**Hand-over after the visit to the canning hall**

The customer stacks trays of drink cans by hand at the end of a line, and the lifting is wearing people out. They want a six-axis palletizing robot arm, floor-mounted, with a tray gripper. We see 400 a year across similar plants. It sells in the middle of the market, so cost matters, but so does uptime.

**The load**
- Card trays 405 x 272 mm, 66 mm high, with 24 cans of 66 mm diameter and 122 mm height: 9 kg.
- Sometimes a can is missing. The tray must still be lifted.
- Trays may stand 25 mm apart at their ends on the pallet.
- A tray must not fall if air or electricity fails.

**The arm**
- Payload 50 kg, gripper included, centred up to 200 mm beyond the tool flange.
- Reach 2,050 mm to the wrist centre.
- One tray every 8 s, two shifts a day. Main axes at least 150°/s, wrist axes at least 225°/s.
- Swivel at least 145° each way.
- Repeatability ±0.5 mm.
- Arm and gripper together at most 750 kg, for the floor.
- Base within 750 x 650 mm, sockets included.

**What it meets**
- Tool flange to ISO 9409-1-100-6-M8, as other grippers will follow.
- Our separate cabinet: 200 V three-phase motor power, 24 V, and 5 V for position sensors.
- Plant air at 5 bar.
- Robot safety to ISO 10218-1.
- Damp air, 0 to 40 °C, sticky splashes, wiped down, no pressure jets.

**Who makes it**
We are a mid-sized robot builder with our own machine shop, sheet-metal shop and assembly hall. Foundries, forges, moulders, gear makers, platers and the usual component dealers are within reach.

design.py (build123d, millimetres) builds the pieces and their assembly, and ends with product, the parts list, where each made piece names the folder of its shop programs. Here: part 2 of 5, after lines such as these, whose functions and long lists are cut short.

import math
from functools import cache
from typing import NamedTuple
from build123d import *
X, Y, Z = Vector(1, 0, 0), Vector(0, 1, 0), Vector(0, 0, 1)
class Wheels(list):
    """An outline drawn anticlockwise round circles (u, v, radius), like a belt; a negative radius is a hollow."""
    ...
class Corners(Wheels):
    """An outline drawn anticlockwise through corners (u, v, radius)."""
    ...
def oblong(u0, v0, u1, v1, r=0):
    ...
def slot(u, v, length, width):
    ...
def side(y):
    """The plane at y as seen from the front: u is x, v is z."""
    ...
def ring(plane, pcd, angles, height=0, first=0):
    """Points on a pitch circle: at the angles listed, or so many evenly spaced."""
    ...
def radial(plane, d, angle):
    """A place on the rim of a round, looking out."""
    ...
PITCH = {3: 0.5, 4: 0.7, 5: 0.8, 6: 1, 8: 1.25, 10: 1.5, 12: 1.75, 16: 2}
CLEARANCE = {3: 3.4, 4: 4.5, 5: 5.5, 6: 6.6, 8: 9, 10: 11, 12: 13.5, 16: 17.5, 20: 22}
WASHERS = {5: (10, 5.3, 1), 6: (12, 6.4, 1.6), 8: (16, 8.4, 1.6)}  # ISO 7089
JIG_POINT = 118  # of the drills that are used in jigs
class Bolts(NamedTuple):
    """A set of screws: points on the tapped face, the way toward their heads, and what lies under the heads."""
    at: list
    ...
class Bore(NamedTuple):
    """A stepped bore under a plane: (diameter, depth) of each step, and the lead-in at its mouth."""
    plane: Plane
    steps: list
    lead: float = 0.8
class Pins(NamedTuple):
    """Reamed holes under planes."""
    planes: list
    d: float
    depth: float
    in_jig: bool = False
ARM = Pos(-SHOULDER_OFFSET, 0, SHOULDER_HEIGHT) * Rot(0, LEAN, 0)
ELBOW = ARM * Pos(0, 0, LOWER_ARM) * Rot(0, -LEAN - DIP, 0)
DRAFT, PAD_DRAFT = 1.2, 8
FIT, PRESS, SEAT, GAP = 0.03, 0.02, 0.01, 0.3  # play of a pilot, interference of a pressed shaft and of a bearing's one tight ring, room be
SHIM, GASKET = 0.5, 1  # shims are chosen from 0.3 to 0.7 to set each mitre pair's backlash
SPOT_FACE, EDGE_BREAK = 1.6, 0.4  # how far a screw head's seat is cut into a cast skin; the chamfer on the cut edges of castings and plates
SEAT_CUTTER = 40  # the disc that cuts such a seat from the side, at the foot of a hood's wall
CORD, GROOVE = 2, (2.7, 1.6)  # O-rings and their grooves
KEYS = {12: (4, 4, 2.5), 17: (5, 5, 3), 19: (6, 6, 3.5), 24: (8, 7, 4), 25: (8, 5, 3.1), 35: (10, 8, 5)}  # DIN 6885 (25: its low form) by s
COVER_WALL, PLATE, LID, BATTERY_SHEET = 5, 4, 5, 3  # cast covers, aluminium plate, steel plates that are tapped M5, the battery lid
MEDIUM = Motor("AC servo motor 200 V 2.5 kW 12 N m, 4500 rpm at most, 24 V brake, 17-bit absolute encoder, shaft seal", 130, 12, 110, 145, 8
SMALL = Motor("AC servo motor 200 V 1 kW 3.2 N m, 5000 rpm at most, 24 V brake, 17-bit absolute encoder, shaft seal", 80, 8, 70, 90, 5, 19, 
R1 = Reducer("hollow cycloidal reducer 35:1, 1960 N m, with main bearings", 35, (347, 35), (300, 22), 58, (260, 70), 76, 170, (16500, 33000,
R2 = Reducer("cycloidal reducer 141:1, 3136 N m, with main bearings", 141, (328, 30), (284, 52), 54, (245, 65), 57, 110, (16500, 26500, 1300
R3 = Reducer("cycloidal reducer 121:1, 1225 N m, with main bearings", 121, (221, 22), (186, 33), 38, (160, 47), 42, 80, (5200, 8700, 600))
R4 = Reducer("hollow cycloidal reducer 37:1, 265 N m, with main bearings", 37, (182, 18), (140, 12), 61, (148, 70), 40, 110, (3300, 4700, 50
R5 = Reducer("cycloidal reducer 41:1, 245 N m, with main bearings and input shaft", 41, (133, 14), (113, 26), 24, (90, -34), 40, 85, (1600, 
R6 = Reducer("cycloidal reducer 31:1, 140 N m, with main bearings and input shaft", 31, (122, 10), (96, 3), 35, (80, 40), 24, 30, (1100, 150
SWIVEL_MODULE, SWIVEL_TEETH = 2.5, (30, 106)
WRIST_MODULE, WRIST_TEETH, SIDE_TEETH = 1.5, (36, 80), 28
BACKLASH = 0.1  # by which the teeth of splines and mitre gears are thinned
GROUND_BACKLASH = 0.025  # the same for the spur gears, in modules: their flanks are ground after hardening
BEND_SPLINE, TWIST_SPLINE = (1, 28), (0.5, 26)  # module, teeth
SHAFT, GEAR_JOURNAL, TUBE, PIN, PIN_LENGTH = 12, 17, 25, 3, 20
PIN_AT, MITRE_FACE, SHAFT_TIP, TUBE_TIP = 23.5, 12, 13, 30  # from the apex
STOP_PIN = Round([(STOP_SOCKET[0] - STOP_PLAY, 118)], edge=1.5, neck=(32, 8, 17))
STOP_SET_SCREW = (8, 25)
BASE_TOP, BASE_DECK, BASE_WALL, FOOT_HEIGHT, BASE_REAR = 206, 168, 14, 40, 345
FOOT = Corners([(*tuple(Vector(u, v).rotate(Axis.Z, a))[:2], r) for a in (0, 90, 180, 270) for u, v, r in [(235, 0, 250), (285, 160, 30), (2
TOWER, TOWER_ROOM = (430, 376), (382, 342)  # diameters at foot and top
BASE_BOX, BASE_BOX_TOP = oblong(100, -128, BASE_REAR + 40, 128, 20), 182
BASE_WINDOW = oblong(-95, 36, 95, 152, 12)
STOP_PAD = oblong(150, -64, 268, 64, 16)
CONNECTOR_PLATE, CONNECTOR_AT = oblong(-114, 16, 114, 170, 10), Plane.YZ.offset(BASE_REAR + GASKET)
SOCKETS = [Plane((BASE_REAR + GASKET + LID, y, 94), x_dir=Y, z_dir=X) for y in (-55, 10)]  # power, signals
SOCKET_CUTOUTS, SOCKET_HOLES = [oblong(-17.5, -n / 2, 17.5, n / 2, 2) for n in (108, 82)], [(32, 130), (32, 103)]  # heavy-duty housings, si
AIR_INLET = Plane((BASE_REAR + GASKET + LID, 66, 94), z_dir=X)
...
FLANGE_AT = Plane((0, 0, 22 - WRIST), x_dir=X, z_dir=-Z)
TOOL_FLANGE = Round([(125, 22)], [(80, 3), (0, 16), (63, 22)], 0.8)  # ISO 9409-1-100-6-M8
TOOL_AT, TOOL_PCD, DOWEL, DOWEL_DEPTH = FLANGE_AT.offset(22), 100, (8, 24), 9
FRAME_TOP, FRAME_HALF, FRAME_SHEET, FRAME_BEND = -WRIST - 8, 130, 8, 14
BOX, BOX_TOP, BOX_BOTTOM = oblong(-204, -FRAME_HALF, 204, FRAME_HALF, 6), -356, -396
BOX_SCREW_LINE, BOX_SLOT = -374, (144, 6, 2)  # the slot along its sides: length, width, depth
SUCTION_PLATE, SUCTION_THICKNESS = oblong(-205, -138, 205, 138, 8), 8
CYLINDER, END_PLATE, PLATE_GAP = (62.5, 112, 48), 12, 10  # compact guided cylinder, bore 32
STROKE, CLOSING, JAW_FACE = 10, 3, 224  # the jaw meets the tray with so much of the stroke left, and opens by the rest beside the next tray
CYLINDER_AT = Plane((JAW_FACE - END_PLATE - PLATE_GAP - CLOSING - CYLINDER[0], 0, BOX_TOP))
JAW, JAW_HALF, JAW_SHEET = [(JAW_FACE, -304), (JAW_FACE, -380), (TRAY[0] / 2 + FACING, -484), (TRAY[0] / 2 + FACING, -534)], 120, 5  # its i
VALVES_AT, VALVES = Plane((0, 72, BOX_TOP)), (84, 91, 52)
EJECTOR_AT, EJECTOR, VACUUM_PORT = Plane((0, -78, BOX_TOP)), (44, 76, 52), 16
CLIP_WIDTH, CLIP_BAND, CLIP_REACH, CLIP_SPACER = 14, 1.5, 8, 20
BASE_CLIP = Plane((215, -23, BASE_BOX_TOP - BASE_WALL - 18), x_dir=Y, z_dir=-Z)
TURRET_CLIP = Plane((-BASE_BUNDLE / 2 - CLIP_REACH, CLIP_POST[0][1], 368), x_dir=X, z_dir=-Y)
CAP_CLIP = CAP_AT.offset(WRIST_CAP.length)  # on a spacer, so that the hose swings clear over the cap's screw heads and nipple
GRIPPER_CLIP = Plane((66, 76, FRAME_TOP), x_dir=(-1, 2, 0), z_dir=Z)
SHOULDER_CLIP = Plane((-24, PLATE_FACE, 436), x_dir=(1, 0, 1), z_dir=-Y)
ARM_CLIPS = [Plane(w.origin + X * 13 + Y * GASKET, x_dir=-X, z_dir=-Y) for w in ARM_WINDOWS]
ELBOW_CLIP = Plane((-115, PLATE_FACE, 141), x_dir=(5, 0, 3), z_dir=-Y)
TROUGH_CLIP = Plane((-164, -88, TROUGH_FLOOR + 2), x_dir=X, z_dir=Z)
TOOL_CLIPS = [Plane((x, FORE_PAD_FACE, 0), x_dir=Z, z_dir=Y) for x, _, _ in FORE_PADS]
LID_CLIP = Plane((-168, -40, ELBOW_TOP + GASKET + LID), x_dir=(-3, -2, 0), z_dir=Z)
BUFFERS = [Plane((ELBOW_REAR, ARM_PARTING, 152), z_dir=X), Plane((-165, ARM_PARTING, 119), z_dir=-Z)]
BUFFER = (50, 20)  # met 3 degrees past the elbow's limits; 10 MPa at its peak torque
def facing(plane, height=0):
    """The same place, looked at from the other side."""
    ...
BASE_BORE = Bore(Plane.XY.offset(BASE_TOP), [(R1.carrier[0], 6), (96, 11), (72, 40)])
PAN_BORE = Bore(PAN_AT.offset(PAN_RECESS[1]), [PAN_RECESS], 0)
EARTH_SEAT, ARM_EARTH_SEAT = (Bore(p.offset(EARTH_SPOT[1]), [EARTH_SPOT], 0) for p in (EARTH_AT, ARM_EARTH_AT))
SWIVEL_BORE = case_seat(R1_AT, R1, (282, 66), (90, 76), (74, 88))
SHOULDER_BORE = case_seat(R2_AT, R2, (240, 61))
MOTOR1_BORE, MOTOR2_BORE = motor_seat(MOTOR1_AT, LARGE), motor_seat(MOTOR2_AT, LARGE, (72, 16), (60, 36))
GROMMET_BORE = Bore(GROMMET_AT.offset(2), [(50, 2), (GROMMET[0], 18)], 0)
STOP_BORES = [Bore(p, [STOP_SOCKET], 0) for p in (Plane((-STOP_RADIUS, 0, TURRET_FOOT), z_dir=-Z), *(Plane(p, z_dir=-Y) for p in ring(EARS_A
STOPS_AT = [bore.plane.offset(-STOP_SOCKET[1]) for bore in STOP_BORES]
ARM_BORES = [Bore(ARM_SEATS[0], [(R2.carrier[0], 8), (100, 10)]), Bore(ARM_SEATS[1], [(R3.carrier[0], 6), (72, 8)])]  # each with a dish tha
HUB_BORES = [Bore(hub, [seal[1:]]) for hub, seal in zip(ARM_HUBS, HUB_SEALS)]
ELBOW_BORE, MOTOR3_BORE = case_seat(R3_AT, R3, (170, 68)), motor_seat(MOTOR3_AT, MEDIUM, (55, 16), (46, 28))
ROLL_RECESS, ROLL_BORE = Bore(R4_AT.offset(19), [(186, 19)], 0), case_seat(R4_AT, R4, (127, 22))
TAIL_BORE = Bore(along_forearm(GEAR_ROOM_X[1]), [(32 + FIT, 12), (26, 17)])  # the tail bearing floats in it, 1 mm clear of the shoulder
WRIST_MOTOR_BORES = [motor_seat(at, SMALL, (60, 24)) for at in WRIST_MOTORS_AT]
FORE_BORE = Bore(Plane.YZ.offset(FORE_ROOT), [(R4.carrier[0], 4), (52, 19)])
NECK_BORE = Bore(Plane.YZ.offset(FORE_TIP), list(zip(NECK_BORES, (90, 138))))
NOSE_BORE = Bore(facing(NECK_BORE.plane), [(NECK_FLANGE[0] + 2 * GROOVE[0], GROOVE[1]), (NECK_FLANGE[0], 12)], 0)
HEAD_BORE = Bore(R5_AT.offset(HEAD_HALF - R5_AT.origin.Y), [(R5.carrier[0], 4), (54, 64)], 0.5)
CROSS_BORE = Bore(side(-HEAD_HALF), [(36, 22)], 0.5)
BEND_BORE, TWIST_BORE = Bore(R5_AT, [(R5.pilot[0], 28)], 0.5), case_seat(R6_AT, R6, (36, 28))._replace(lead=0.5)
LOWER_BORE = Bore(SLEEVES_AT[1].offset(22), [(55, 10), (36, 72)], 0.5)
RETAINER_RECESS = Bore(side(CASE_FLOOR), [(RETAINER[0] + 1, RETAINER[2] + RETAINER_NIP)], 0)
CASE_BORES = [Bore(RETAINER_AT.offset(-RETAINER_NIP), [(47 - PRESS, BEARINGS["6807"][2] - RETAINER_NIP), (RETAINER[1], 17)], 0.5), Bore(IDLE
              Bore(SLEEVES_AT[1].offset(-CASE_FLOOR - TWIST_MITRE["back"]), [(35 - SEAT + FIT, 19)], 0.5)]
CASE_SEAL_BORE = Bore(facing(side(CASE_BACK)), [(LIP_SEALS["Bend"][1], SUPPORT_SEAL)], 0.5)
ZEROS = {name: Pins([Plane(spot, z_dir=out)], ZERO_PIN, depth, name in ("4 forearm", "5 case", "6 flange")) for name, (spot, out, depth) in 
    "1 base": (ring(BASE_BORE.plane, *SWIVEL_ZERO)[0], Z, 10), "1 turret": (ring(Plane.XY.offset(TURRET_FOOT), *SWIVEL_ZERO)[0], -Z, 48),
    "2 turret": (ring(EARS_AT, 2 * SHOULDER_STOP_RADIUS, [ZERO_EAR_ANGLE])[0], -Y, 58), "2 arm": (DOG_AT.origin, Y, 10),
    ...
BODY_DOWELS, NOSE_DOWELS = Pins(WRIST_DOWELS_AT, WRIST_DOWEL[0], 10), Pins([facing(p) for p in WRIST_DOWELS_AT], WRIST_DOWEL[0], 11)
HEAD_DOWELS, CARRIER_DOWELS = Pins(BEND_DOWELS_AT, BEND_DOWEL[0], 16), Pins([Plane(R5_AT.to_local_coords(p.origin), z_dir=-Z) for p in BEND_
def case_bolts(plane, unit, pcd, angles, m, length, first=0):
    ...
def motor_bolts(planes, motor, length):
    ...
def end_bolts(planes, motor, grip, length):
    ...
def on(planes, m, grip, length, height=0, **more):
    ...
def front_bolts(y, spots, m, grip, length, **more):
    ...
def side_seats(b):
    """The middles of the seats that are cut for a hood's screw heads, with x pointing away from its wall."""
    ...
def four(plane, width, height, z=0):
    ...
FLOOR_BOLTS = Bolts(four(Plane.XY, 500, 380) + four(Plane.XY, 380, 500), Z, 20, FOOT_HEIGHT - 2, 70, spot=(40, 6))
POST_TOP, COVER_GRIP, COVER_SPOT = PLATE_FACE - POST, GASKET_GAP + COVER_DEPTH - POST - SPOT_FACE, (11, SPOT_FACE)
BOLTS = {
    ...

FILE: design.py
    "Elbow carrier screw": Bolts(ring(ARM_SEATS[1], 120, 12, -6), -Y, 10, 18, 35, spot=(18, 6)),
    **{f"{name} liner screw": Bolts(ring(place, seal[0] - 10, 4, LINER_NOSE), -Y, 4, CABLE_PLATE, 16) for name, place, seal in zip(("Shoulder", "Elbow"), LINERS_AT, HUB_SEALS)},
    "Arm lid screw": Bolts([p for w in ARM_WINDOWS for p in four(w, 78, 108)], Y, 5, GASKET + LID, 12, button=True),
    "Elbow case screw": case_bolts(R3_AT, R3, 204, 16, 8, 40),
    "Elbow motor screw": motor_bolts([MOTOR3_AT], MEDIUM, 25),
    "Elbow input screw": end_bolts([MOTOR3_AT], MEDIUM, 58, 70),
    "Roll case screw": case_bolts(R4_AT, R4, 169, 16, 6, 30, first=11.25),
    "Roll wheel screw": Bolts(ring(WHEELS_AT[0], 56, 6, FACE_WIDTH), X, 4, FACE_WIDTH, 20),
    "Wrist motor screw": motor_bolts(WRIST_MOTORS_AT, SMALL, 20),
    "Wrist pinion screw": end_bolts(WRIST_MOTORS_AT, SMALL, PINION_GRIP, 16),
    "Wrist hood screw": Bolts([(ELBOW_REAR, y, z) for y, z in WRIST_HOOD_EARS], X, 5, GASKET + WRIST_HOOD_EAR[1] - SPOT_FACE, 20),
    "Junction lid screw": Bolts([(x, y, ELBOW_TOP) for x in (-185.5, -92.5) for y in (-241, -85, 144)] + [(-185.5, 30, ELBOW_TOP), (-92.5, 0, ELBOW_TOP)], Z, 5, GASKET + LID, 16, button=True),
    "Elbow plate screw": front_bolts(TUNNEL_MOUTH, [(-93, 128), (-132, 127), (-93, 186), (-93, 248), (-160, 248)], 6, CABLE_PLATE, 20, through=17),
    "Elbow cover screw": front_bolts(POST_TOP, ELBOW_POSTS[:-1], 5, COVER_GRIP, 16, spot=COVER_SPOT),
    "Elbow cover rear screw": front_bolts(POST_TOP, ELBOW_POSTS[-1:], 5, COVER_GRIP, 16, spot=COVER_SPOT, button=True),
    "Forearm screw": Bolts(ring(FORE_BORE.plane, 136, 16, -4, 11.25), -X, 6, FORE_ROOT - 4 - FORE_FLANGE + WASHERS[6][2], 60),
    "Wrist body screw": Bolts(four(NECK_BORE.plane, 84, 84), X, 8, FORE_BLOCK - FORE_TIP + WASHERS[8][2], 70, through=24),
    "Neck screw": Bolts(ring(NECK_BORE.plane, 66, 4, first=45), X, 4, SHIM + NECK_FLANGE[1], 16),
    "Bend carrier screw": Bolts(ring(R5_AT, BEND_PCD, BEND_SCREWS, R5.carrier[1]), Y, 8, 50, 70, spot=(14, 10)),
    "Bend case screw": Bolts(ring(R5_AT, 123, 12, first=15), Y, 5, R5.flange[1] + WRIST_CAP.length, 50),
    **{f"{name} sleeve screw": Bolts(ring(place, 45, 4, SLEEVE.outside[0][1] - SHIM, 45), -Y, 4, 5, 12) for name, place in zip(("Upper", "Lower"), SLEEVES_AT)},
    "Tail screw": on([Plane.YZ.offset(SHAFT_END)], 5, END_WASHER[2] + 0.2, 10, button=True),
    "Stub screw": on([facing(Plane.YZ.offset(SHAFT_TIP))], 5, STUB_WASHER[2] + SHAFT_TIP - MITRE_FACE, 10, button=True),
    "Gear case screw": front_bolts(CASE_BACK, [(-35, -84), (35, -84), (-29, -101), (29, -101)], 5, CASE_BACK - CASE_FLOOR, 30),
    "Retainer screw": Bolts(ring(RETAINER_AT, 57, 4, -RETAINER_NIP, 45), -Y, 4, RETAINER[2] + RETAINER_NIP, 10, button=True),
    "Side gear screw": front_bolts(CASE_FLOOR - SIDE_WIDTH - 0.8, [(0, -k * SIDE_PITCH) for k in range(3)], 5, END_WASHER[2] + 0.2, 10, button=True),
    "Gear cover screw": Bolts(ring(side(CASE_FACE), 102, (0, 45, 90, 135, 180)) + [(x, CASE_FACE, -38) for x in (-48.5, 48.5)]
                              + ring(Plane((0, CASE_FACE, -80), x_dir=X, z_dir=-Y), 92, (175, 222, 270, 318, 5)), -Y, 4, PLATE, 12, button=True),
    "Twist case screw": case_bolts(R6_AT, R6, 110, [a + b for a in (0, 180) for b in (-40, -20, 0, 20, 40)], 5, 20),
    "Tool flange screw": Bolts(ring(R6_AT, 48, 8, R6.carrier[1]), -Z, 6, 6.5, 16, spot=(11, 7)),
    "Gripper screw": Bolts(ring(TOOL_AT, TOOL_PCD, 6, first=30), -Z, 8, 8 + FRAME_SHEET + WASHERS[8][2], 30, through=28),
    "Frame screw": front_bolts(-FRAME_HALF, [(x, BOX_SCREW_LINE) for x in (-192, -82, 82, 192)], 8, FRAME_SHEET, 20, button=True),
    "Rear frame screw": Bolts([(x, FRAME_HALF, BOX_SCREW_LINE) for x in (-192, -82, 82, 192)], Y, 8, FRAME_SHEET, 20, button=True),
    "Suction plate screw": Bolts([(x, y, BOX_BOTTOM) for x in (-133, 0, 133) for y in (-122, 122)] + [(x, 0, BOX_BOTTOM) for x in (-195, 195)], -Z, 5, SUCTION_THICKNESS, 16, button=True),
    "Cylinder screw": Bolts([p.rotate(Axis.Z, a) for a in (0, 180) for p in four(Plane(CYLINDER_AT.origin + X * 33), 24, 42)], Z, 6, CYLINDER[2] - 7.5, 50, spot=(11, 7.5)),
    "Jaw screw": Bolts(four(Plane((JAW_FACE, 0, BOX_TOP + CYLINDER[2] / 2), x_dir=Y, z_dir=X), 96, 30), X, 8, JAW_SHEET, 16),
    "Hose clip screw": on([GRIPPER_CLIP], 5, FRAME_SHEET + 2 * CLIP_BAND, 20, -FRAME_SHEET),
    "Valve screw": Bolts([VALVES_AT.origin + Y * y for y in (-37.5, 37.5)], Z, 5, 23, 30, spot=(10, 40)),
    "Ejector screw": Bolts([EJECTOR_AT.origin + Y * y for y in (-28, 28)], Z, 5, 23, 30, spot=(10, 40)),
}
STUD = 5  # of a spacer
CLIP_SCREW = on([Plane.XY], 5, 2 * CLIP_BAND, 8)
BASE_CLIP_THREAD, TURRET_CLIP_THREAD, FORE_CLIP_THREADS = (on(p, 5, 0, 6) for p in ([BASE_CLIP], [TURRET_CLIP], TOOL_CLIPS))
STOP_SET_AT = Plane((STOP_LUG[0][0], 0, STOPS_AT[0].origin.Z - sum(STOP_PIN.neck[1:]) / 2), z_dir=-X)
STOP_SET_THREAD = on([STOP_SET_AT], STOP_SET_SCREW[0], 0, STOP_SET_SCREW[1])
STOP_PIN_THREADS = [BOLTS["Stop pin screw"]._replace(at=[(0, 0, z)], way=out) for z, out in ((0, -Z), (STOP_PIN.length, Z))]
LIFTING_THREAD = on([LIFTING_BOSS_AT], 16, 0, 27)  # for an eye bolt DIN 580 that lifts the turret alone
SLING_THREADS = Bolts(four(Plane.XY, LIFTING_SQUARE, LIFTING_SQUARE, FOOT_HEIGHT), Z, 16, 0, 27, through=FOOT_HEIGHT + 1)  # for the four that lift the folded robot
ARM_PAD_THREADS = [front_bolts(y, [(x + s * ARM_PAD_HOLES / 2, z) for s in (-1, 1)], 8, 0, 9) for x, z, y in ARM_PADS] + [on(RIM_BOSSES_AT, 8, 0, 9)]
HOOD_PAD_THREAD = front_bolts(RATING_PAD[0][0], [(ELBOW_REAR + 168, 245)], 6, 0, 12)
FORE_PAD_THREADS = front_bolts(-FORE_PAD_FACE, [(340, 0), (384, 0), (362, 12), (362, -12), (571, 0)], 6, 0, 6)
HOOD_PLUG_THREAD = on([HOOD_PLUG_AT], 6, 0, 6)
FRAME_THREADS = front_bolts(-FRAME_HALF - FRAME_SHEET, [(0, -276), (0, -304)], 4, 0, FRAME_SHEET)
GREASE = {  # nipple, outlet
    "swivel": [Plane((0, y, 314), z_dir=(0, y, 0)) for y in (-190, 190)],
    "shoulder": [Plane(p, z_dir=Y) for p in ring(MOTOR2_AT, 212, (180, 270))],
    "elbow": [Plane(p, z_dir=Y) for p in ring(MOTOR3_AT, 154, (270, 90))],
    "roll": [Plane((-134, ELBOW_FAR, z), z_dir=Y) for z in (215, 110)],
    "bend": [Plane(p, z_dir=Y) for p in ring(CAP_AT, 56, (270, 90), WRIST_CAP.length)],
    "twist": [Plane((0, R5_AT.origin.Y, -2 * SIDE_PITCH), z_dir=Y), FLANGE_AT.offset(TOOL_FLANGE.inside[1][1])],
    "side": [radial(Plane((0, CASE_FACE + 9, z), x_dir=X, z_dir=-Y), 2 * r, angle) for (_, z, r), angle in zip(GEAR_CASE[::-1], (292, 78))],
}
GREASE_DEPTHS = dict(swivel=(54, 54), shoulder=(36, 36), elbow=(28, 28), roll=(22, 22), bend=(13, 13), twist=(55, 18), side=(15, 22))
GREASE_WAYS = {name: [on([p], 6, 0, 6, through=depth) for p, depth in zip(ports, GREASE_DEPTHS[name])] for name, ports in GREASE.items()}
# On axes 1, 2, 3 and 5 the outlet beside the nipple only vents; the old grease leaves beyond the reducer, through the base, the lower arm and the wrist body
SUMP, SUMP_CIRCLE, SUMP_ANGLE, SUMP_LEVEL = 8, 152, 75, 184
SUMP_AT = Plane(ring(Plane.XY.offset(TURRET_FOOT - R1.carrier[1]), SUMP_CIRCLE, [SUMP_ANGLE])[0])
SUNK_PLUG = (12, 12, 2)  # thread, length, depth under the face
BASE_DRAIN, HEAD_DRAIN = (on([p], SUNK_PLUG[0], 0, sum(SUNK_PLUG[1:]), through=depth, point=JIG_POINT) for p, depth in (
    (radial(Plane.XY.offset(SUMP_LEVEL), 384, SUMP_ANGLE), 116), (radial(side(0), HEAD, 180), 24)))
ARM_DRAIN_WAYS = [(84, 296, 105, 18), (60, 236, 15, 18)]  # shoulder, elbow: the sump's circle, the hub's rim, the angle between two screws, the depth under the hub's face
ARM_SUMPS = [Pins([Plane(ring(seat, circle, [angle])[0], z_dir=Y)], SUMP, depth) for seat, (circle, _, angle, depth) in zip(ARM_SEATS, ARM_DRAIN_WAYS)]
ARM_DRAINS = [on([radial(seat.offset(-depth), rim, angle)], SUNK_PLUG[0], 0, sum(SUNK_PLUG[1:]), through=(rim - circle) / 2, point=JIG_POINT)
              for seat, (circle, rim, angle, depth) in zip(ARM_SEATS, ARM_DRAIN_WAYS)]
DRAIN_RIB, DRAIN_RIB_AT = oblong(-98, -11, -8, 11, 8), Plane(ARM_DRAINS[1].at[0] - Y * 11, x_dir=ARM_DRAINS[1].way, z_dir=-Y)  # inside the arm, over the elbow's way
CARRIER_WAYS = {R1: R1_AT.to_local_coords(SUMP_AT.origin), R6: Vector(),  # the grease's way through a carrier, to its sump
                **{unit: (place.inverse() * ARM * sump.planes[0].location).position for unit, place, sump in zip((R2, R3), (R2_AT.location, ELBOW * R3_AT.location), ARM_SUMPS)}}


# ---------------------------------------------------------------- features

def turned(profile, plane=Plane.XY, mode=Mode.ADD):
    """Revolves (diameter, height) points about the plane's normal."""
    section = Face(Wire.make_polygon([plane.from_local_coords((d / 2, 0, h)) for d, h in profile]))
    revolve(section, Axis(plane.origin, plane.z_dir), mode=mode)


def disc(d, z0, z1, plane=Plane.XY, bore=0, mode=Mode.ADD):
    turned([(bore, z0), (d, z0), (d, z1), (bore, z1)], plane, mode)


def boss(d, plane, depth, draft=PAD_DRAFT, mode=Mode.ADD):
    """A round cast boss with its face on the plane."""
    turned([(0, 0), (d, 0), (d + 2 * depth * math.tan(math.radians(draft)), -depth), (0, -depth)], plane, mode)


def prism(outline, plane, height, inset=0, mode=Mode.ADD):
    extrude(plane * outline.face(inset), height, dir=plane.z_dir, mode=mode)


def slab(outline, plane, up, down=0, inset=0, edge=0, draft=DRAFT):
    """A cast body: the outline, drafted both ways from the plane, with its far edges rounded."""
    with BuildPart() as body:
        loft([plane.offset(h) * outline.face(inset + abs(h) * math.tan(math.radians(draft))) for h in sorted({-down, 0, up})], ruled=True)
        if edge:
            ends = body.faces().sort_by(Axis(plane.origin, plane.z_dir))
            fillet(ends[-1].edges() + (ends[0].edges() if down > edge else []), edge)
    return body.part


def pad(outline, plane, depth, mode=Mode.ADD):
    """A cast pad with its face on the plane."""
    add(slab(outline, plane.offset(-depth), depth, inset=-depth * math.tan(math.radians(PAD_DRAFT)), draft=PAD_DRAFT), mode=mode)


def holes(profile, planes):
    with BuildPart() as tool:
        turned(profile)
    add([tool.part.moved(p.location) for p in planes], mode=Mode.SUBTRACT)


def drill_point(d, angle):
    return d / 2 / math.tan(math.radians(angle / 2))


def tapped(*sets):
    """Threads at their major diameter, with the tap drill's hole and point beyond them."""
    for b in sets:
        core = b.m - PITCH[b.m]
        holes([(0, 0), (b.m, 0), (b.m, -b.thread), (core, -b.thread), (core, -b.drilled), (0, -b.drilled - drill_point(core, b.point))], b.planes())


def passed(*sets):
    """Clearance holes, with their spot faces or counterbores."""
    for b in sets:
        d, (wide, high) = CLEARANCE[b.m], b.spot or (0, 0)
        holes([(0, 0), (d, 0), (d, b.grip), *([(wide, b.grip), (wide, b.grip + high)] if b.spot else []), (0, b.grip + high)], b.planes())


def drilled(d, depth, planes):
    holes([(0, 0), (d, 0), (d, -depth), (0, -depth)], planes)


def twist_drilled(d, depth, planes):
    holes([(0, 0), (d, 0), (d, -depth), (0, -depth - drill_point(d, JIG_POINT))], planes)


def reamed(*sets):
    """Each with the drill's hole and point beyond it."""
    for planes, d, depth, in_jig in sets:
        core, end = d - 0.2, depth + 1 + 0.2 * d
        if in_jig:
            twist_drilled(d, depth, planes)
        else:
            holes([(0, 0), (d, 0), (d, -depth), (core, -depth), (core, drill_point(core, 140) - end), (0, -end)], planes)


def bored(*bores):
    for b in bores:
        profile, top = [(0, 0)] + [(b.steps[0][0] + 2 * b.lead, 0)] * bool(b.lead), b.lead
        for d, depth in b.steps:
            profile, top = profile + [(d, -top), (d, -depth)], depth
        turned(profile + [(0, -top)], b.plane, Mode.SUBTRACT)


def lathed(shape):
    turned(shape.contour() + shape.contour(inner=True)[::-1])
    if shape.neck:
        disc(2 * shape.neck[0], *shape.neck[1:], bore=shape.neck[0], mode=Mode.SUBTRACT)
    if shape.relief:
        disc(*shape.relief, mode=Mode.SUBTRACT)


def hexagon(flats, z0, z1, mode=Mode.ADD):
    with BuildSketch(Plane.XY.offset(z0)) as section:
        RegularPolygon(flats / 2, 6, major_radius=False)
    extrude(section.sketch, z1 - z0, mode=mode)


def groove(ring_bore, z, depth):
    disc(ring_bore + CORD + GROOVE[0], z, z + depth, bore=ring_bore + CORD - GROOVE[0], mode=Mode.SUBTRACT)


def keyway_reach(shaft):
    _, height, sunk = KEYS[shaft]
    return shaft / 2 - sunk + height + 0.3


def keyway(shaft, z0, z1, plane=Plane.XY):
    """In a hub, toward +x."""
    prism(oblong(0, -KEYS[shaft][0] / 2, keyway_reach(shaft), KEYS[shaft][0] / 2), plane.offset(z0), z1 - z0, mode=Mode.SUBTRACT)


def key_plane(shaft, z):
    """The floor of a shaft's key seat."""
    return Plane((shaft / 2 - KEYS[shaft][2], 0, z), x_dir=Z, z_dir=X)


def key(shaft, length, plane, mode=Mode.ADD):
    prism(slot(0, 0, length, KEYS[shaft][0]), plane, KEYS[shaft][1], mode=mode)


def half_tooth(module, teeth, r, backlash=BACKLASH):
    """Half the angle, in degrees, that a 20 degree involute tooth takes at radius r."""
    def involute(a):
        return math.tan(a) - a
    pitch, pressure = module * teeth / 2, math.radians(20)
    return math.degrees((math.pi * module / 2 - backlash) / (2 * pitch) + involute(pressure) - involute(math.acos(min(pitch * math.cos(pressure) / r, 1))))


def hobbed(module, teeth, z0, z1, backlash=BACKLASH):
    """Cuts the tooth gaps; a tooth stands on +x."""
    pitch = module * teeth / 2
    radii = (pitch - 1.25 * module, pitch, pitch + 1.05 * module)
    lower = [Vector(r, 0, z0).rotate(Axis.Z, half_tooth(module, teeth, r, backlash)) for r in radii]
    upper = [Vector(r, 0, z0).rotate(Axis.Z, 360 / teeth - half_tooth(module, teeth, r, backlash)) for r in radii]
    gap = Face(Wire([Edge.make_three_point_arc(*lower), Edge.make_tangent_arc(lower[2], Z.cross(lower[2]), upper[2]), Edge.make_three_point_arc(*upper[::-1]), Edge.make_line(upper[0], lower[0])]))
    extrude([gap.rotate(Axis.Z, 360 * k / teeth) for k in range(teeth)], z1 - z0, dir=Z, mode=Mode.SUBTRACT)


def spline_hole(module, teeth):
    """The corners of the hole in which a hobbed spline slides."""
    pitch = module * teeth / 2
    flank = [(r, half_tooth(module, teeth, r) + math.degrees(FIT / r)) for r in (pitch - module, pitch, pitch + 1.1 * module)]
    return [Vector(r, 0).rotate(Axis.Z, 360 * k / teeth + a) for k in range(teeth) for r, a in [(r, -a) for r, a in flank] + flank[::-1]]


def trim(plane):
    """Takes off what lies beyond a machined face."""
    split(bisect_by=plane, keep=Keep.BOTTOM)


def creases(part, angle=20):
    """The edges at which two faces meet at more than this angle."""
    normals = {}
    for face in part.faces():
        for edge in face.edges():
            normals.setdefault(edge, []).append(face.normal_at(edge @ 0.5))
    return ShapeList(e for e, n in normals.items() if len(n) == 2 and n[0].get_angle(n[1]) > angle)


# ---------------------------------------------------------------- base

@cache
def base_skin():
    with BuildPart() as skin:
        turned([(0, 0), (TOWER[0], 0), (TOWER[1], BASE_TOP), (0, BASE_TOP)], Plane.XY.rotated((0, 0, 180)))
        add(slab(BASE_BOX, Plane.XY, BASE_BOX_TOP, edge=10))
        add(slab(STOP_PAD, Plane.XY.offset(BASE_DECK), BASE_TOP - BASE_DECK, draft=3))
        add(slab(FOOT, Plane.XY, FOOT_HEIGHT, edge=5, draft=3))
        trim(Plane.YZ.offset(BASE_REAR))
    return skin.part


@cache
def base_room():
    with BuildPart() as room:
        turned([(0, 0), (TOWER_ROOM[0], 0), (TOWER_ROOM[1], BASE_DECK - 16), (TOWER_ROOM[1] - 36, BASE_DECK), (0, BASE_DECK)])
        add(slab(oblong(100, -128, BASE_REAR - 4, 128, 24), Plane.XY, BASE_DECK - 2, inset=BASE_WALL, edge=8))
        boss(24, BASE_CLIP, 20, mode=Mode.SUBTRACT)
        prism(BASE_WINDOW, Plane.YZ.offset(BASE_REAR), -40)
    return room.part


def make_base():
    with BuildPart() as base:
        add(base_skin())
        add(base_room(), mode=Mode.SUBTRACT)
        bored(BASE_BORE, PAN_BORE, EARTH_SEAT)
        passed(FLOOR_BOLTS, BOLTS["Swivel carrier screw"])
        prism(STOP_BLOCK_PLAN, STOP_BLOCK_AT, STOP_POCKET, -FIT, Mode.SUBTRACT)
        drilled(SUMP, SUMP_AT.origin.Z - SUMP_LEVEL, [SUMP_AT])
        tapped(*(BOLTS[f"{n} screw"] for n in ("Stop block", "Cable pan", "Connector plate", "Earth")), BASE_CLIP_THREAD, SLING_THREADS, BASE_DRAIN)
        reamed(ZEROS["1 base"])
    return base.part


def make_round(shape):
    with BuildPart() as piece:
        lathed(shape)
    return piece.part


def make_cable_tube():
    return make_round(CABLE_TUBE)


def make_cable_pan():
    with BuildPart() as pan:
        disc(PAN[0], 0, PAN[1])
        passed(BOLTS["Cable pan screw"].seen_from(PAN_AT))
    return pan.part


STOP_BLOCK_AT = Plane((STOP_RADIUS, 0, BASE_TOP - STOP_POCKET))
STOP_BLOCK_PLAN = oblong(-STOP_BLOCK[0] / 2, -STOP_BLOCK[1] / 2, STOP_BLOCK[0] / 2, STOP_BLOCK[1] / 2, 8.5)


def make_stop_block():
    with BuildPart() as block:
        prism(STOP_BLOCK_PLAN, Plane.XY, STOP_BLOCK[2])
        passed(BOLTS["Stop block screw"].seen_from(STOP_BLOCK_AT))
    return block.part


def make_stop_pin():
    with BuildPart() as pin:
        lathed(STOP_PIN)
        tapped(*STOP_PIN_THREADS)
    return pin.part


def threaded(*sets):
    """Threads right through a plate."""
    for b in sets:
        drilled(b.m, CABLE_PLATE, b.planes())

def make_connector_plate():
    with BuildPart() as plate:
        prism(CONNECTOR_PLATE, CONNECTOR_AT, LID)
        for cutout, socket in zip(SOCKET_CUTOUTS, SOCKETS):
            prism(cutout, socket, -LID, mode=Mode.SUBTRACT)
        drilled(BULKHEAD_HOLE, LID, [AIR_INLET])
        passed(BOLTS["Connector plate screw"])
        threaded(*PLATE_THREADS["connector"])
    return plate.part


PLATE_THREADS = {
    "connector": [BOLTS["Socket screw"]],
    "battery": [Bolts(four(BOARD_AT, *BOARD_HOLES, -STANDOFF), Y, 3, 0, BATTERY_SHEET)],
    "shoulder": [front_bolts(PLATE_FACE, SHOULDER_POSTS, 5, 0, STUD), on([SHOULDER_CLIP], 5, 0, STUD)],
    "arm": [on(ARM_CLIPS[:1], 5, 0, STUD).seen_from(ARM_WINDOWS[0])],
    "elbow": [front_bolts(PLATE_FACE, ELBOW_POSTS, 5, 0, STUD), on([ELBOW_CLIP], 5, 0, STUD)],
    "junction": [on([LID_CLIP], 5, 0, STUD)],
}


# ---------------------------------------------------------------- turret

def deck_body(inset=0):
    with BuildPart() as body:
        loft([Plane.XY.offset(z) * plan.face(inset) for plan, z in ((DECK_ROOT, TURRET_FOOT), (DECK_PLAN, DECK_SKIRT), (DECK_PLAN, DECK))], ruled=True)
    return body.part


def cheek_ear(angle, radius, spread, back):
    tip_at, (before, after) = ring(EARS_AT, 2 * SHOULDER_STOP_RADIUS, [angle])[0], ring(EARS_AT, R2.flange[0], (angle - spread, angle + spread))
    return slab(Wheels([(p.X, p.Z, r) for p, r in ((before, 10), (tip_at, radius), (after, 10))]), side(0), -EARS_AT.origin.Y, back, edge=4)


@cache
def turret_skin():
    with BuildPart() as skin:
        add(slab(CHEEK, side(0), *CHEEK_SIDES, edge=8))
        add(slab(STOP_LUG, side(0), STOP_LUG_HALF, STOP_LUG_HALF, edge=6))
        trim(R1_AT)
        turned(DISC)
        add(deck_body())
        pad(DECK_PAD, side(DECK_PLAN[0][1] - DECK_PAD_HEIGHT), 2 * DECK_PAD_HEIGHT)
        add(slab(TUNNEL, side(0), -TUNNEL_MOUTH, TUNNEL_END))
        boss(R2.flange[0] + 6, R2_AT, 8)
        boss(256, facing(MOTOR2_AT), 8)
        for angle in SHOULDER_STOPS:
            add(cheek_ear(angle, *STOP_EAR))
        add(cheek_ear(ZERO_EAR_ANGLE, *ZERO_EAR))
        boss(LIFTING_BOSS, LIFTING_BOSS_AT, 60, 3)
        for port in GREASE["swivel"]:
            boss(22, port, 50, 3)
    return skin.part


@cache
def turret_room():
    """The cable tunnel, the chamber under the deck and the hollow in the cheek."""
    with BuildPart() as room:
        add(deck_body(TURRET_WALL))
        disc(1000, *CHAMBER, mode=Mode.INTERSECT)
        disc(PINION_WELL[0] + 2 * TURRET_WALL, 0, DECK, MOTOR1_AT, mode=Mode.SUBTRACT)
        prism(TUNNEL_WAY, side(TUNNEL_MOUTH), TUNNEL_MOUTH - GROMMET_AT.origin.Y + GROMMET[2])
        prism(DECK_POCKET, Plane.XY.offset(DECK_POCKET_FLOOR), CHAMBER[0] + 1 - DECK_POCKET_FLOOR)
        prism(CHEEK_ROOM, side(CHEEK_ROOM_Y[1]), CHEEK_ROOM_Y[1] - CHEEK_ROOM_Y[0])
        prism(DECK_OPENING, Plane.XY.offset(DECK), CHAMBER[1] - DECK - 5)
        prism(CLIP_POST, Plane.XY.offset(CLIP_POST_TOP), TUNNEL_WAY[0][1] - CLIP_POST_TOP, mode=Mode.SUBTRACT)
    return room.part


def make_turret():
    with BuildPart() as turret:
        add(turret_skin())
        add(turret_room(), mode=Mode.SUBTRACT)
        disc(PINION_WELL[0], 0, DECK - PINION_WELL[1], MOTOR1_AT, mode=Mode.SUBTRACT)
        bored(SWIVEL_BORE, SHOULDER_BORE, MOTOR1_BORE, MOTOR2_BORE, GROMMET_BORE, *STOP_BORES)
        reamed(ZEROS["1 turret"], ZEROS["2 turret"])
        passed(BOLTS["Stop pin screw"])
        tapped(*(BOLTS[f"{n} screw"] for n in ("Swivel case", "Swivel motor", "Shoulder case", "Shoulder motor", "Turret earth", "Hood", "Shoulder plate")))
        tapped(*GREASE_WAYS["swivel"], *GREASE_WAYS["shoulder"], TURRET_CLIP_THREAD, LIFTING_THREAD, STOP_SET_THREAD)
    return turret.part


@cache
def motor_hood_body(inset=0):
    with BuildPart() as body:
        add(slab(HOOD_PLAN, Plane.XY.offset(HOOD_RIM), 260, inset=inset))
        prism(HOOD_PROFILE, side(250), 400, inset, Mode.INTERSECT)
        fillet(creases(body.part).filter_by(lambda e: e.center().Z > HOOD_RIM + 1), 12 - inset)
        add(slab(HOOD_BOX, Plane.XY.offset(HOOD_RIM), HOOD_BOX_TOP - HOOD_RIM - inset, inset=inset, edge=8 - inset))
    return body.part


@cache
def motor_hood_skin():
    with BuildPart() as skin:
        add(motor_hood_body())
        add(slab(HOOD_FLANGE, Plane.XY.offset(HOOD_RIM), HOOD_FLANGE_HEIGHT, draft=3))
        add(slab(BATTERY_PAD, Plane.XY.offset(HOOD_RIM), BATTERY_LID[2][1] + 1 - HOOD_RIM))
    return skin.part


def make_motor_hood():
    with BuildPart() as hood:
        add(motor_hood_skin())
        add(motor_hood_body(COVER_WALL), mode=Mode.SUBTRACT)
        prism(BATTERY_FLAT, side(BATTERY_FACE), 10, mode=Mode.SUBTRACT)
        prism(BATTERY_WINDOW, side(BATTERY_FACE), -WINDOW_DEPTH, mode=Mode.SUBTRACT)
        passed(BOLTS["Hood screw"])
        drilled(SEAT_CUTTER, -2 * SPOT_FACE, side_seats(BOLTS["Hood screw"]))
        tapped(BOLTS["Battery lid screw"], HOOD_PLUG_THREAD)
    return hood.part


def make_battery_lid():
    with BuildPart() as lid:
        prism(BATTERY_LID, side(BATTERY_FACE - GASKET), BATTERY_SHEET)
        passed(BOLTS["Battery lid screw"])
        threaded(*PLATE_THREADS["battery"])
    return lid.part


def make_battery_board():
    with BuildPart() as board:
        with BuildSketch():
            Rectangle(*BOARD_SIZE[:2])
            with GridLocations(*BOARD_HOLES, 2, 2):
                Circle(1.6, mode=Mode.SUBTRACT)
            with Locations(*[(s * HOLDER_PEGS[0], y - s * HOLDER_PEGS[1]) for y in CELL_ROWS for s in (-1, 1)]):
                Circle(HOLDER_PEGS[2] / 2, mode=Mode.SUBTRACT)
        extrude(amount=BOARD_SIZE[2])
    return board.part


def cable_cover_body(outline, facets, inset=0):
    """A flat-faced cover with sloping facets."""
    with BuildPart() as body:
        add(slab(outline, side(COVER_RIM), COVER_DEPTH - inset, inset=inset, draft=2))
        for a, b, slope in facets:
            start, end = (Vector(x, COVER_RIM - COVER_DEPTH, z) for x, z in (a, b))
            trim(Plane(start, z_dir=(-Y).rotate(Axis((0, 0, 0), end - start), slope)).offset(-inset))
        fillet(creases(body.part).filter_by(lambda e: e.center().Y < COVER_RIM - 1), 6 - inset)
    return body.part


def cable_cover_room(outline, facets, posts):
    with BuildPart() as room:
        add(cable_cover_body(outline, facets, COVER_WALL))
        for x, z in posts:
            boss(POST_BOSS, Plane((x, POST_TOP, z), z_dir=Y), COVER_GRIP, mode=Mode.SUBTRACT)
    return room.part


def cable_cover(outline, facets, posts, *bolts):
    with BuildPart() as cover:
        add(cable_cover_body(outline, facets))
        add(cable_cover_room(outline, facets, posts), mode=Mode.SUBTRACT)
        passed(*bolts)
    return cover.part


def make_shoulder_cover():
    return cable_cover(SHOULDER_COVER, [SHOULDER_FACET], SHOULDER_POSTS, BOLTS["Shoulder cover screw"])


def make_shoulder_plate():
    with BuildPart() as plate:
        prism(SHOULDER_COVER, side(TUNNEL_MOUTH), CABLE_PLATE)
        prism(TUNNEL_WAY, side(TUNNEL_MOUTH), CABLE_PLATE, mode=Mode.SUBTRACT)
        disc(LINERS[0].outside[0][0] + GAP, 0, LINER_NOSE, LINERS_AT[0], mode=Mode.SUBTRACT)
        passed(BOLTS["Shoulder plate screw"], BOLTS["Shoulder liner screw"])
        threaded(*PLATE_THREADS["shoulder"])
    return plate.part


def spur_gear(shape, module, teeth, z0, z1, shaft=0, keyed=(), bolts=None):
    with BuildPart() as gear:
        lathed(shape)
        if shaft:
            keyway(shaft, *keyed)
        if bolts:
            passed(bolts)
        hobbed(module, teeth, z0, z1, GROUND_BACKLASH * module)
    return gear.part


def pinion(shape, module, teeth):
    return spur_gear(shape, module, teeth, shape.outside[0][1], shape.length, shape.inside[0][0], (0, shape.relief[1]))


def make_swivel_pinion():
    return pinion(SWIVEL_PINION, SWIVEL_MODULE, SWIVEL_TEETH[0])


def make_swivel_wheel():
    return spur_gear(SWIVEL_WHEEL, SWIVEL_MODULE, SWIVEL_TEETH[1], 0, SWIVEL_WHEEL.length, bolts=BOLTS["Swivel wheel screw"].seen_from(SWIVEL_WHEEL_AT))


# ---------------------------------------------------------------- lower arm

def lower_arm_body(inset=0):
    """The curved box, swelling toward the shoulder, with the scoop that clears the shoulder cover."""
    def scoop(y, shift):
        return side(y) * Corners([(x, z + shift, r) for x, z, r in SCOOP[::-1]]).face()
    with BuildPart() as body:
        add(slab(ARM_OUTLINE, side(ARM_PARTING), 110, 60, inset))
        prism(ARM_SWELL, Plane.YZ.offset(-300), 600, inset, Mode.INTERSECT)
        fillet(creases(body.part), ARM_EDGE - inset / 2)
        loft([scoop(y + inset, shift + inset / 2) for y, shift in SCOOP_SECTIONS], mode=Mode.SUBTRACT)
    return body.part


@cache
def lower_arm_skin():
    with BuildPart() as skin:
        add(lower_arm_body())
        for seat, d, hub, seal in zip(ARM_SEATS, HUB_BOSSES, ARM_HUBS, HUB_SEALS):
            boss(d, seat, 36, 5)
            boss(seal[1] + 2 * HUB_RIM, hub, 20)
        turned(DOG, DOG_AT)
        for x, z, y in ARM_PADS:
            pad(slot(x, z, *ARM_PAD), side(y), 16)
        for window in ARM_WINDOWS:
            pad(ARM_LID, window, 6)
        for outline in (GATE_PAD, FRONT_PAD, REAR_PAD):
            add(slab(outline, side(ARM_PARTING), GATE_PAD_HALF, GATE_PAD_HALF))
        pad(RIM_RIB, side(RIM_RIB_FACE), 16)
        for place in RIM_BOSSES_AT:
            boss(RIM_BOSS, place, ARM_PARTING - place.origin.Y, 2)
    return skin.part


@cache
def lower_arm_room():
    with BuildPart() as room:
        add(lower_arm_body(ARM_WALL))
        boss(150, facing(ARM_SEATS[1], -26), 12, 30, Mode.SUBTRACT)
        pad(DRAIN_RIB, DRAIN_RIB_AT, 12, Mode.SUBTRACT)
        for hub, opening in zip(ARM_HUBS, HUB_OPENINGS):
            boss(opening, hub, 30, 2)
        for window in ARM_WINDOWS:
            add(slab(ARM_WINDOW, window.offset(-20), 20, draft=2))
    return room.part


def make_lower_arm():
    with BuildPart() as arm:
        add(lower_arm_skin())
        add(lower_arm_room(), mode=Mode.SUBTRACT)
        trim(GATE_FACE)
        bored(*ARM_BORES, *HUB_BORES, ARM_EARTH_SEAT)
        reamed(ZEROS["2 arm"], ZEROS["3 arm"])
        passed(BOLTS["Shoulder carrier screw"], BOLTS["Elbow carrier screw"])
        for sump in ARM_SUMPS:
            drilled(sump.d, sump.depth, sump.planes)
        tapped(BOLTS["Arm lid screw"], BOLTS["Arm earth screw"], *ARM_PAD_THREADS, *ARM_DRAINS)
    return arm.part


def make_arm_lid():
    with BuildPart() as lid:
        prism(ARM_LID, Plane.XY.offset(GASKET), LID)
        passed(BOLTS["Arm lid screw"].seen_from(ARM_WINDOWS[0]))
        threaded(*PLATE_THREADS["arm"])
    return lid.part


LINER_THREADS = [BOLTS[f"{name} liner screw"].seen_from(place) for name, place in zip(("Shoulder", "Elbow"), LINERS_AT)]


def make_liner(hub):
    with BuildPart() as liner:
        lathed(LINERS[hub])
        tapped(LINER_THREADS[hub])
    return liner.part


# ---------------------------------------------------------------- elbow

@cache
def elbow_skin():
    with BuildPart() as skin:
        add(slab(GEARBOX_SIDE, side(0), 260, 160))
        prism(GEARBOX_END, Plane.YZ, -220, mode=Mode.INTERSECT)
        add(slab(DRUM, side(0), DRUM_FRONT, 5, edge=4))
        boss(R3.flange[0] + 3, R3_AT, 6)
        pad(MOTOR3_PAD, facing(MOTOR3_AT), 6)
    return skin.part


@cache
def gear_room():
    with BuildPart() as room:
        prism(GEAR_ROOM, Plane.YZ.offset(GEAR_ROOM_X[0]), GEAR_ROOM_X[1] - GEAR_ROOM_X[0])
        fillet(creases(room.part), 3)
    return room.part


@cache
def junction_room():
    """The bridge and the trough that take the harness to the motors."""
    with BuildPart() as room:
        prism(TROUGH, Plane.XY.offset(ELBOW_TOP), TROUGH_FLOOR - ELBOW_TOP)
        prism(BRIDGE_ROOM, Plane.XY.offset(ELBOW_TOP), BRIDGE_FLOOR - ELBOW_TOP)
        prism(BRIDGE_MOUTH, side(TUNNEL_MOUTH), -30)
        boss(14, TROUGH_CLIP, 3, mode=Mode.SUBTRACT)
    return room.part


def drum_pocket():
    return slab(DRUM_POCKET, side(6), DRUM_POCKET_DEPTH, draft=2, edge=4)


ELBOW_THREADS = [on([TROUGH_CLIP], 5, 0, 5), *(on([b], 6, 0, 6) for b in BUFFERS)]
BUFFER_SEAT = Bore(BUFFERS[1].offset(6), [(BUFFER[0] + 2, 6)], 0)
ELBOW_RECESS = Bore(R3_AT.offset(20), [(R3.flange[0] + 7, 20)], 0)


def make_elbow_housing():
    with BuildPart() as housing:
        add(elbow_skin())
        add([gear_room(), junction_room(), drum_pocket()], mode=Mode.SUBTRACT)
        prism(REAR_FACE, Plane.YZ.offset(ELBOW_REAR), 12, mode=Mode.SUBTRACT)
        prism(CABLE_WINDOW, Plane.YZ.offset(ELBOW_REAR), -CABLE_WINDOW_DEPTH, mode=Mode.SUBTRACT)
        bored(ELBOW_RECESS, ELBOW_BORE, MOTOR3_BORE, ROLL_RECESS, ROLL_BORE, TAIL_BORE, BUFFER_SEAT, *WRIST_MOTOR_BORES)
        tapped(*(BOLTS[f"{n} screw"] for n in ("Elbow case", "Elbow motor", "Roll case", "Wrist motor", "Wrist hood", "Junction lid", "Elbow plate", "Elbow earth")))
        reamed(ZEROS["3 elbow"], ZEROS["4 elbow"])
        drilled(ELBOW_GROMMET[0], ELBOW_GROMMET[2] + 2, [ELBOW_GROMMET_AT])
        tapped(*ELBOW_THREADS, *GREASE_WAYS["elbow"], *GREASE_WAYS["roll"])
    return housing.part


def wrist_hood_body(inset=0):
    return slab(WRIST_HOOD, WRIST_HOOD_AT, WRIST_HOOD_LENGTH - inset, inset=inset, edge=9 - inset)


@cache
def wrist_hood_skin():
    with BuildPart() as skin:
        add(wrist_hood_body())
        add(slab(RATING_PAD, WRIST_HOOD_AT, RATING_PAD_LENGTH))
        for ear in EAR_PLANS:
            add(slab(ear, WRIST_HOOD_AT, WRIST_HOOD_EAR[1], draft=3))
    return skin.part


def make_wrist_hood():
    with BuildPart() as hood:
        add(wrist_hood_skin())
        add(wrist_hood_body(COVER_WALL), mode=Mode.SUBTRACT)
        passed(BOLTS["Wrist hood screw"])
        drilled(SEAT_CUTTER, -2 * SPOT_FACE, side_seats(BOLTS["Wrist hood screw"]))
        tapped(HOOD_PAD_THREAD)
    return hood.part


def make_junction_lid():
    with BuildPart() as lid:
        prism(JUNCTION_LID, JUNCTION_AT, LID)
        drilled(BULKHEAD_HOLE, LID, TOOL_OUTLETS)
        passed(BOLTS["Junction lid screw"])
        threaded(*PLATE_THREADS["junction"])
    return lid.part


def make_elbow_cover():
    return cable_cover(ELBOW_COVER, ELBOW_FACETS, ELBOW_POSTS, BOLTS["Elbow cover screw"], BOLTS["Elbow cover rear screw"])


def make_elbow_plate():
    with BuildPart() as plate:
        prism(ELBOW_COVER, side(TUNNEL_MOUTH), CABLE_PLATE)
        prism(BRIDGE_MOUTH, side(TUNNEL_MOUTH), CABLE_PLATE, inset=-BRIDGE_LAP)
        disc(LINERS[1].outside[0][0] + GAP, 0, LINER_NOSE, LINERS_AT[1], mode=Mode.SUBTRACT)
        drilled(BRIDGE_GROMMET[0], CABLE_PLATE, [BRIDGE_GROMMET_AT])
        passed(BOLTS["Elbow plate screw"], BOLTS["Elbow liner screw"])
        threaded(*PLATE_THREADS["elbow"])
    return plate.part


def make_roll_pinion():
    return pinion(WRIST_PINIONS[0], WRIST_MODULE, WRIST_TEETH[0])


def make_bend_pinion():
    return pinion(WRIST_PINIONS[1], WRIST_MODULE, WRIST_TEETH[0])


def make_twist_pinion():
    return pinion(WRIST_PINIONS[2], WRIST_MODULE, WRIST_TEETH[0])


def make_roll_wheel():
    return spur_gear(ROLL_WHEEL, WRIST_MODULE, WRIST_TEETH[1], 0, FACE_WIDTH, bolts=BOLTS["Roll wheel screw"].seen_from(WHEELS_AT[0]))


def make_bend_wheel():
    return spur_gear(BEND_WHEEL, WRIST_MODULE, WRIST_TEETH[1], 0, FACE_WIDTH, TUBE, (0, BEND_WHEEL.length))


def make_twist_wheel():
    return spur_gear(TWIST_WHEEL, WRIST_MODULE, WRIST_TEETH[1], TWIST_WHEEL.outside[1][1], TWIST_WHEEL.outside[2][1], SHAFT, (0, TWIST_WHEEL.length))


# ---------------------------------------------------------------- forearm and wrist

def square_flange(x0, x1):
    """The block in which forearm and wrist body meet, drafted from y = 0."""
    h, crest = BLOCK_HALF, BLOCK_HALF + 1.2
    prism(Corners([(-h, -h, BLOCK_EDGE), (0, -crest, 0), (h, -h, BLOCK_EDGE), (h, h, BLOCK_EDGE), (0, crest, 0), (-h, h, BLOCK_EDGE)]), Plane.YZ.offset(x0), x1 - x0)


@cache
def forearm_skin():
    (near, far), (d, band) = FORE_COLLARS, FORE_TUBE[-1]
    with BuildPart() as skin:
        with BuildSketch(Plane.XZ):
            with BuildLine():
                tube = Spline([(x, d / 2) for d, x in FORE_TUBE])
                Polyline(tube @ 1, (band + 3, d / 2 + 1.5), (FORE_FLANGE - 9, far / 2 - 2), (FORE_FLANGE - 6, far / 2), (FORE_FLANGE, far / 2), (FORE_FLANGE, FORE_RING / 2),
                         (FORE_ROOT, FORE_RING / 2), (FORE_ROOT, 0), (FORE_BLOCK, 0), (FORE_BLOCK, near / 2), (FORE_BLOCK + 6, near / 2), tube @ 0)
            make_face()
        revolve(axis=Axis.X)
        square_flange(FORE_TIP, FORE_BLOCK)
        for x, length, height in FORE_PADS:
            pad(slot(x, 0, length, height), side(-FORE_PAD_FACE), 14)
            pad(slot(x, 0, length, height), facing(side(FORE_PAD_FACE)), 14)
        boss(FORE_BOSS, FORE_BOSS_AT, 30)
    return skin.part


def make_forearm():
    with BuildPart() as forearm:
        add(forearm_skin())
        turned(FORE_ROOM, Plane.YZ, Mode.SUBTRACT)
        bored(FORE_BORE, NOSE_BORE)
        reamed(NOSE_DOWELS, ZEROS["4 forearm"])
        passed(BOLTS["Forearm screw"], BOLTS["Wrist body screw"])
        tapped(FORE_PAD_THREADS, FORE_CLIP_THREADS)
    return forearm.part


@cache
def wrist_body_skin():
    with BuildPart() as skin:
        turned([(0, 0), (NECK, 0), (NECK, WRIST_FLANGE - 18), (NECK + 6, WRIST_FLANGE - 9), (NECK + 24, WRIST_FLANGE - 2), (3 * BLOCK_HALF, WRIST_FLANGE), (3 * BLOCK_HALF, FORE_TIP), (0, FORE_TIP)], Plane.YZ)
        with BuildPart(mode=Mode.INTERSECT):
            square_flange(0, FORE_TIP)
        turned([(0, -HEAD_HALF), (HEAD - 2, -HEAD_HALF), (HEAD, 0), (HEAD - 2, HEAD_HALF), (0, HEAD_HALF)], Plane((0, 0, 0), x_dir=-X, z_dir=Y))
        pad(slot(NECK_BOSS[0], 0, *NECK_BOSS[1:3]), side(-NECK_BOSS[3]), 8)
    return skin.part

def make_wrist_body():
    with BuildPart() as body:
        add(wrist_body_skin())
        bored(NECK_BORE, HEAD_BORE, CROSS_BORE)
        prism(slot(NECK_BOSS[0], 0, *NECK_SLOT[:2]), side(-NECK_BOSS[3]), -NECK_SLOT[2], mode=Mode.SUBTRACT)  # takes the gauge that zeroes axis 5
        tapped(BOLTS["Wrist body screw"], BOLTS["Bend carrier screw"], BOLTS["Upper sleeve screw"], BOLTS["Neck screw"], HEAD_DRAIN)
        reamed(BODY_DOWELS, HEAD_DOWELS)
    return body.part


@cache
def bend_housing_skin():
    lean = 70 * math.tan(math.radians(DRAFT))
    with BuildPart() as skin:
        prism(BEND_CHEEK, facing(R5_AT), R5_AT.origin.Y - BEND_CHEEK_INNER)
        prism(Corners([(-70, BEND_CHEEK_INNER + lean, 0), (0, BEND_CHEEK_INNER, 0), (70, BEND_CHEEK_INNER + lean, 0), (70, 80, 0), (-70, 80, 0)]), Plane.XY.offset(80), -220, mode=Mode.INTERSECT)
        prism(ROOF, side(CASE_BACK), 2 * CASE_BACK)
        turned(BEND_DISC)
        trim(R6_AT)
        trim(side(CASE_BACK))
    return skin.part


def make_bend_housing():
    with BuildPart() as housing:
        add(bend_housing_skin())
        bored(BEND_BORE, TWIST_BORE, LOWER_BORE)
        tapped(BOLTS["Bend case screw"], BOLTS["Twist case screw"], BOLTS["Gear case screw"], BOLTS["Lower sleeve screw"], GREASE_WAYS["twist"][0])
        reamed(ZEROS["6 housing"])
    return housing.part


def make_gear_case():
    with BuildPart() as case:
        prism(GEAR_CASE, side(CASE_BACK), CASE_BACK - CASE_FACE)
        chamfer(case.faces().sort_by(Axis.Y)[0].edges(), CASE_EDGE)
        prism(GEAR_COVER, side(CASE_FLOOR), CASE_FLOOR - CASE_FACE, GEAR_POCKET_INSET, Mode.SUBTRACT)
        prism(CASE_RELIEF, side(CASE_BACK), RELIEF_DEPTH, mode=Mode.SUBTRACT)
        bored(RETAINER_RECESS, *CASE_BORES, CASE_SEAL_BORE)
        passed(BOLTS["Gear case screw"])
        tapped(BOLTS["Gear cover screw"], BOLTS["Retainer screw"], *GREASE_WAYS["side"])
        reamed(ZEROS["5 case"])
    return case.part


def make_bearing_retainer():
    with BuildPart() as retainer:
        disc(RETAINER[0], 0, RETAINER[2], bore=RETAINER[1])
        passed(BOLTS["Retainer screw"].seen_from(RETAINER_AT))
    return retainer.part


def make_gear_cover():
    with BuildPart() as cover:
        prism(GEAR_COVER, side(CASE_FACE), PLATE)
        passed(BOLTS["Gear cover screw"])
    return cover.part


CAP_HOLES = BOLTS["Bend case screw"].seen_from(CAP_AT)
CAP_THREADS = [b.seen_from(CAP_AT) for b in (*GREASE_WAYS["bend"], on([CAP_CLIP], 5, 0, 5))]


def make_wrist_cap():
    with BuildPart() as cap:
        lathed(WRIST_CAP)
        passed(CAP_HOLES)
        tapped(*CAP_THREADS)
    return cap.part


def cross_hole(z):
    disc(PIN, -15, 15, Plane((0, 0, z), z_dir=X), mode=Mode.SUBTRACT)


def end_thread(shape):
    return BOLTS["Side gear screw"]._replace(at=[(0, 0, shape.length)], way=Z)


# The middles of the key seats, each in its shaft's own frame; the cross shaft's seat is open at its end
TUBE_SEAT, SHAFT_SEAT = TUBE_KEYS[1] - TUBE_START, SHAFT_KEYS[1] - SHAFT_START
BEND_STUB_SEAT, TWIST_STUB_SEAT = TUBE_KEYS[0] - TUBE_TIP, SHAFT_KEYS[0] - SHAFT_TIP
CROSS_SEAT, CROSS_SEAT_LENGTH = CROSS_SHAFT.outside[2][1] + SIDE_WIDTH / 2, SIDE_WIDTH + KEYS[GEAR_JOURNAL][0]
STUB_THREAD = BOLTS["Stub screw"]._replace(at=[(0, 0, 0)], way=-Z)
NECK_SLEEVE_AT = Plane.YZ.offset(STUB_BEARINGS[0])


def make_bend_tube():
    with BuildPart() as tube:
        lathed(BEND_TUBE)
        key(TUBE, TUBE_KEY, key_plane(TUBE, TUBE_SEAT), Mode.SUBTRACT)
        hobbed(*BEND_SPLINE, 0, BEND_TUBE.neck[1])
    return tube.part


def make_twist_shaft():
    with BuildPart() as shaft:
        lathed(TWIST_SHAFT)
        key(SHAFT, SHAFT_KEY, key_plane(SHAFT, SHAFT_SEAT), Mode.SUBTRACT)
        hobbed(*TWIST_SPLINE, 0, TWIST_SHAFT.neck[1])
        tapped(end_thread(TWIST_SHAFT))
    return shaft.part


def splined_stub(shape, spline, shaft, key_length, seat, *threads):
    with BuildPart() as stub:
        lathed(shape)
        key(shaft, key_length, key_plane(shaft, seat), Mode.SUBTRACT)
        with BuildSketch(Plane.XY.offset(shape.length)):
            Polygon(*spline_hole(*spline), align=None)
        extrude(amount=shape.relief[2] - shape.length, mode=Mode.SUBTRACT)
        tapped(*threads)
    return stub.part


def make_bend_stub():
    return splined_stub(BEND_STUB, BEND_SPLINE, TUBE, TUBE_KEY, BEND_STUB_SEAT)


def make_twist_stub():
    return splined_stub(TWIST_STUB, TWIST_SPLINE, SHAFT, SHAFT_KEY, TWIST_STUB_SEAT, STUB_THREAD)


def make_neck_sleeve():
    with BuildPart() as sleeve:
        lathed(NECK_SLEEVE)
        passed(BOLTS["Neck screw"].seen_from(NECK_SLEEVE_AT))
    return sleeve.part


def make_neck_spacer():
    return make_round(NECK_SPACER)
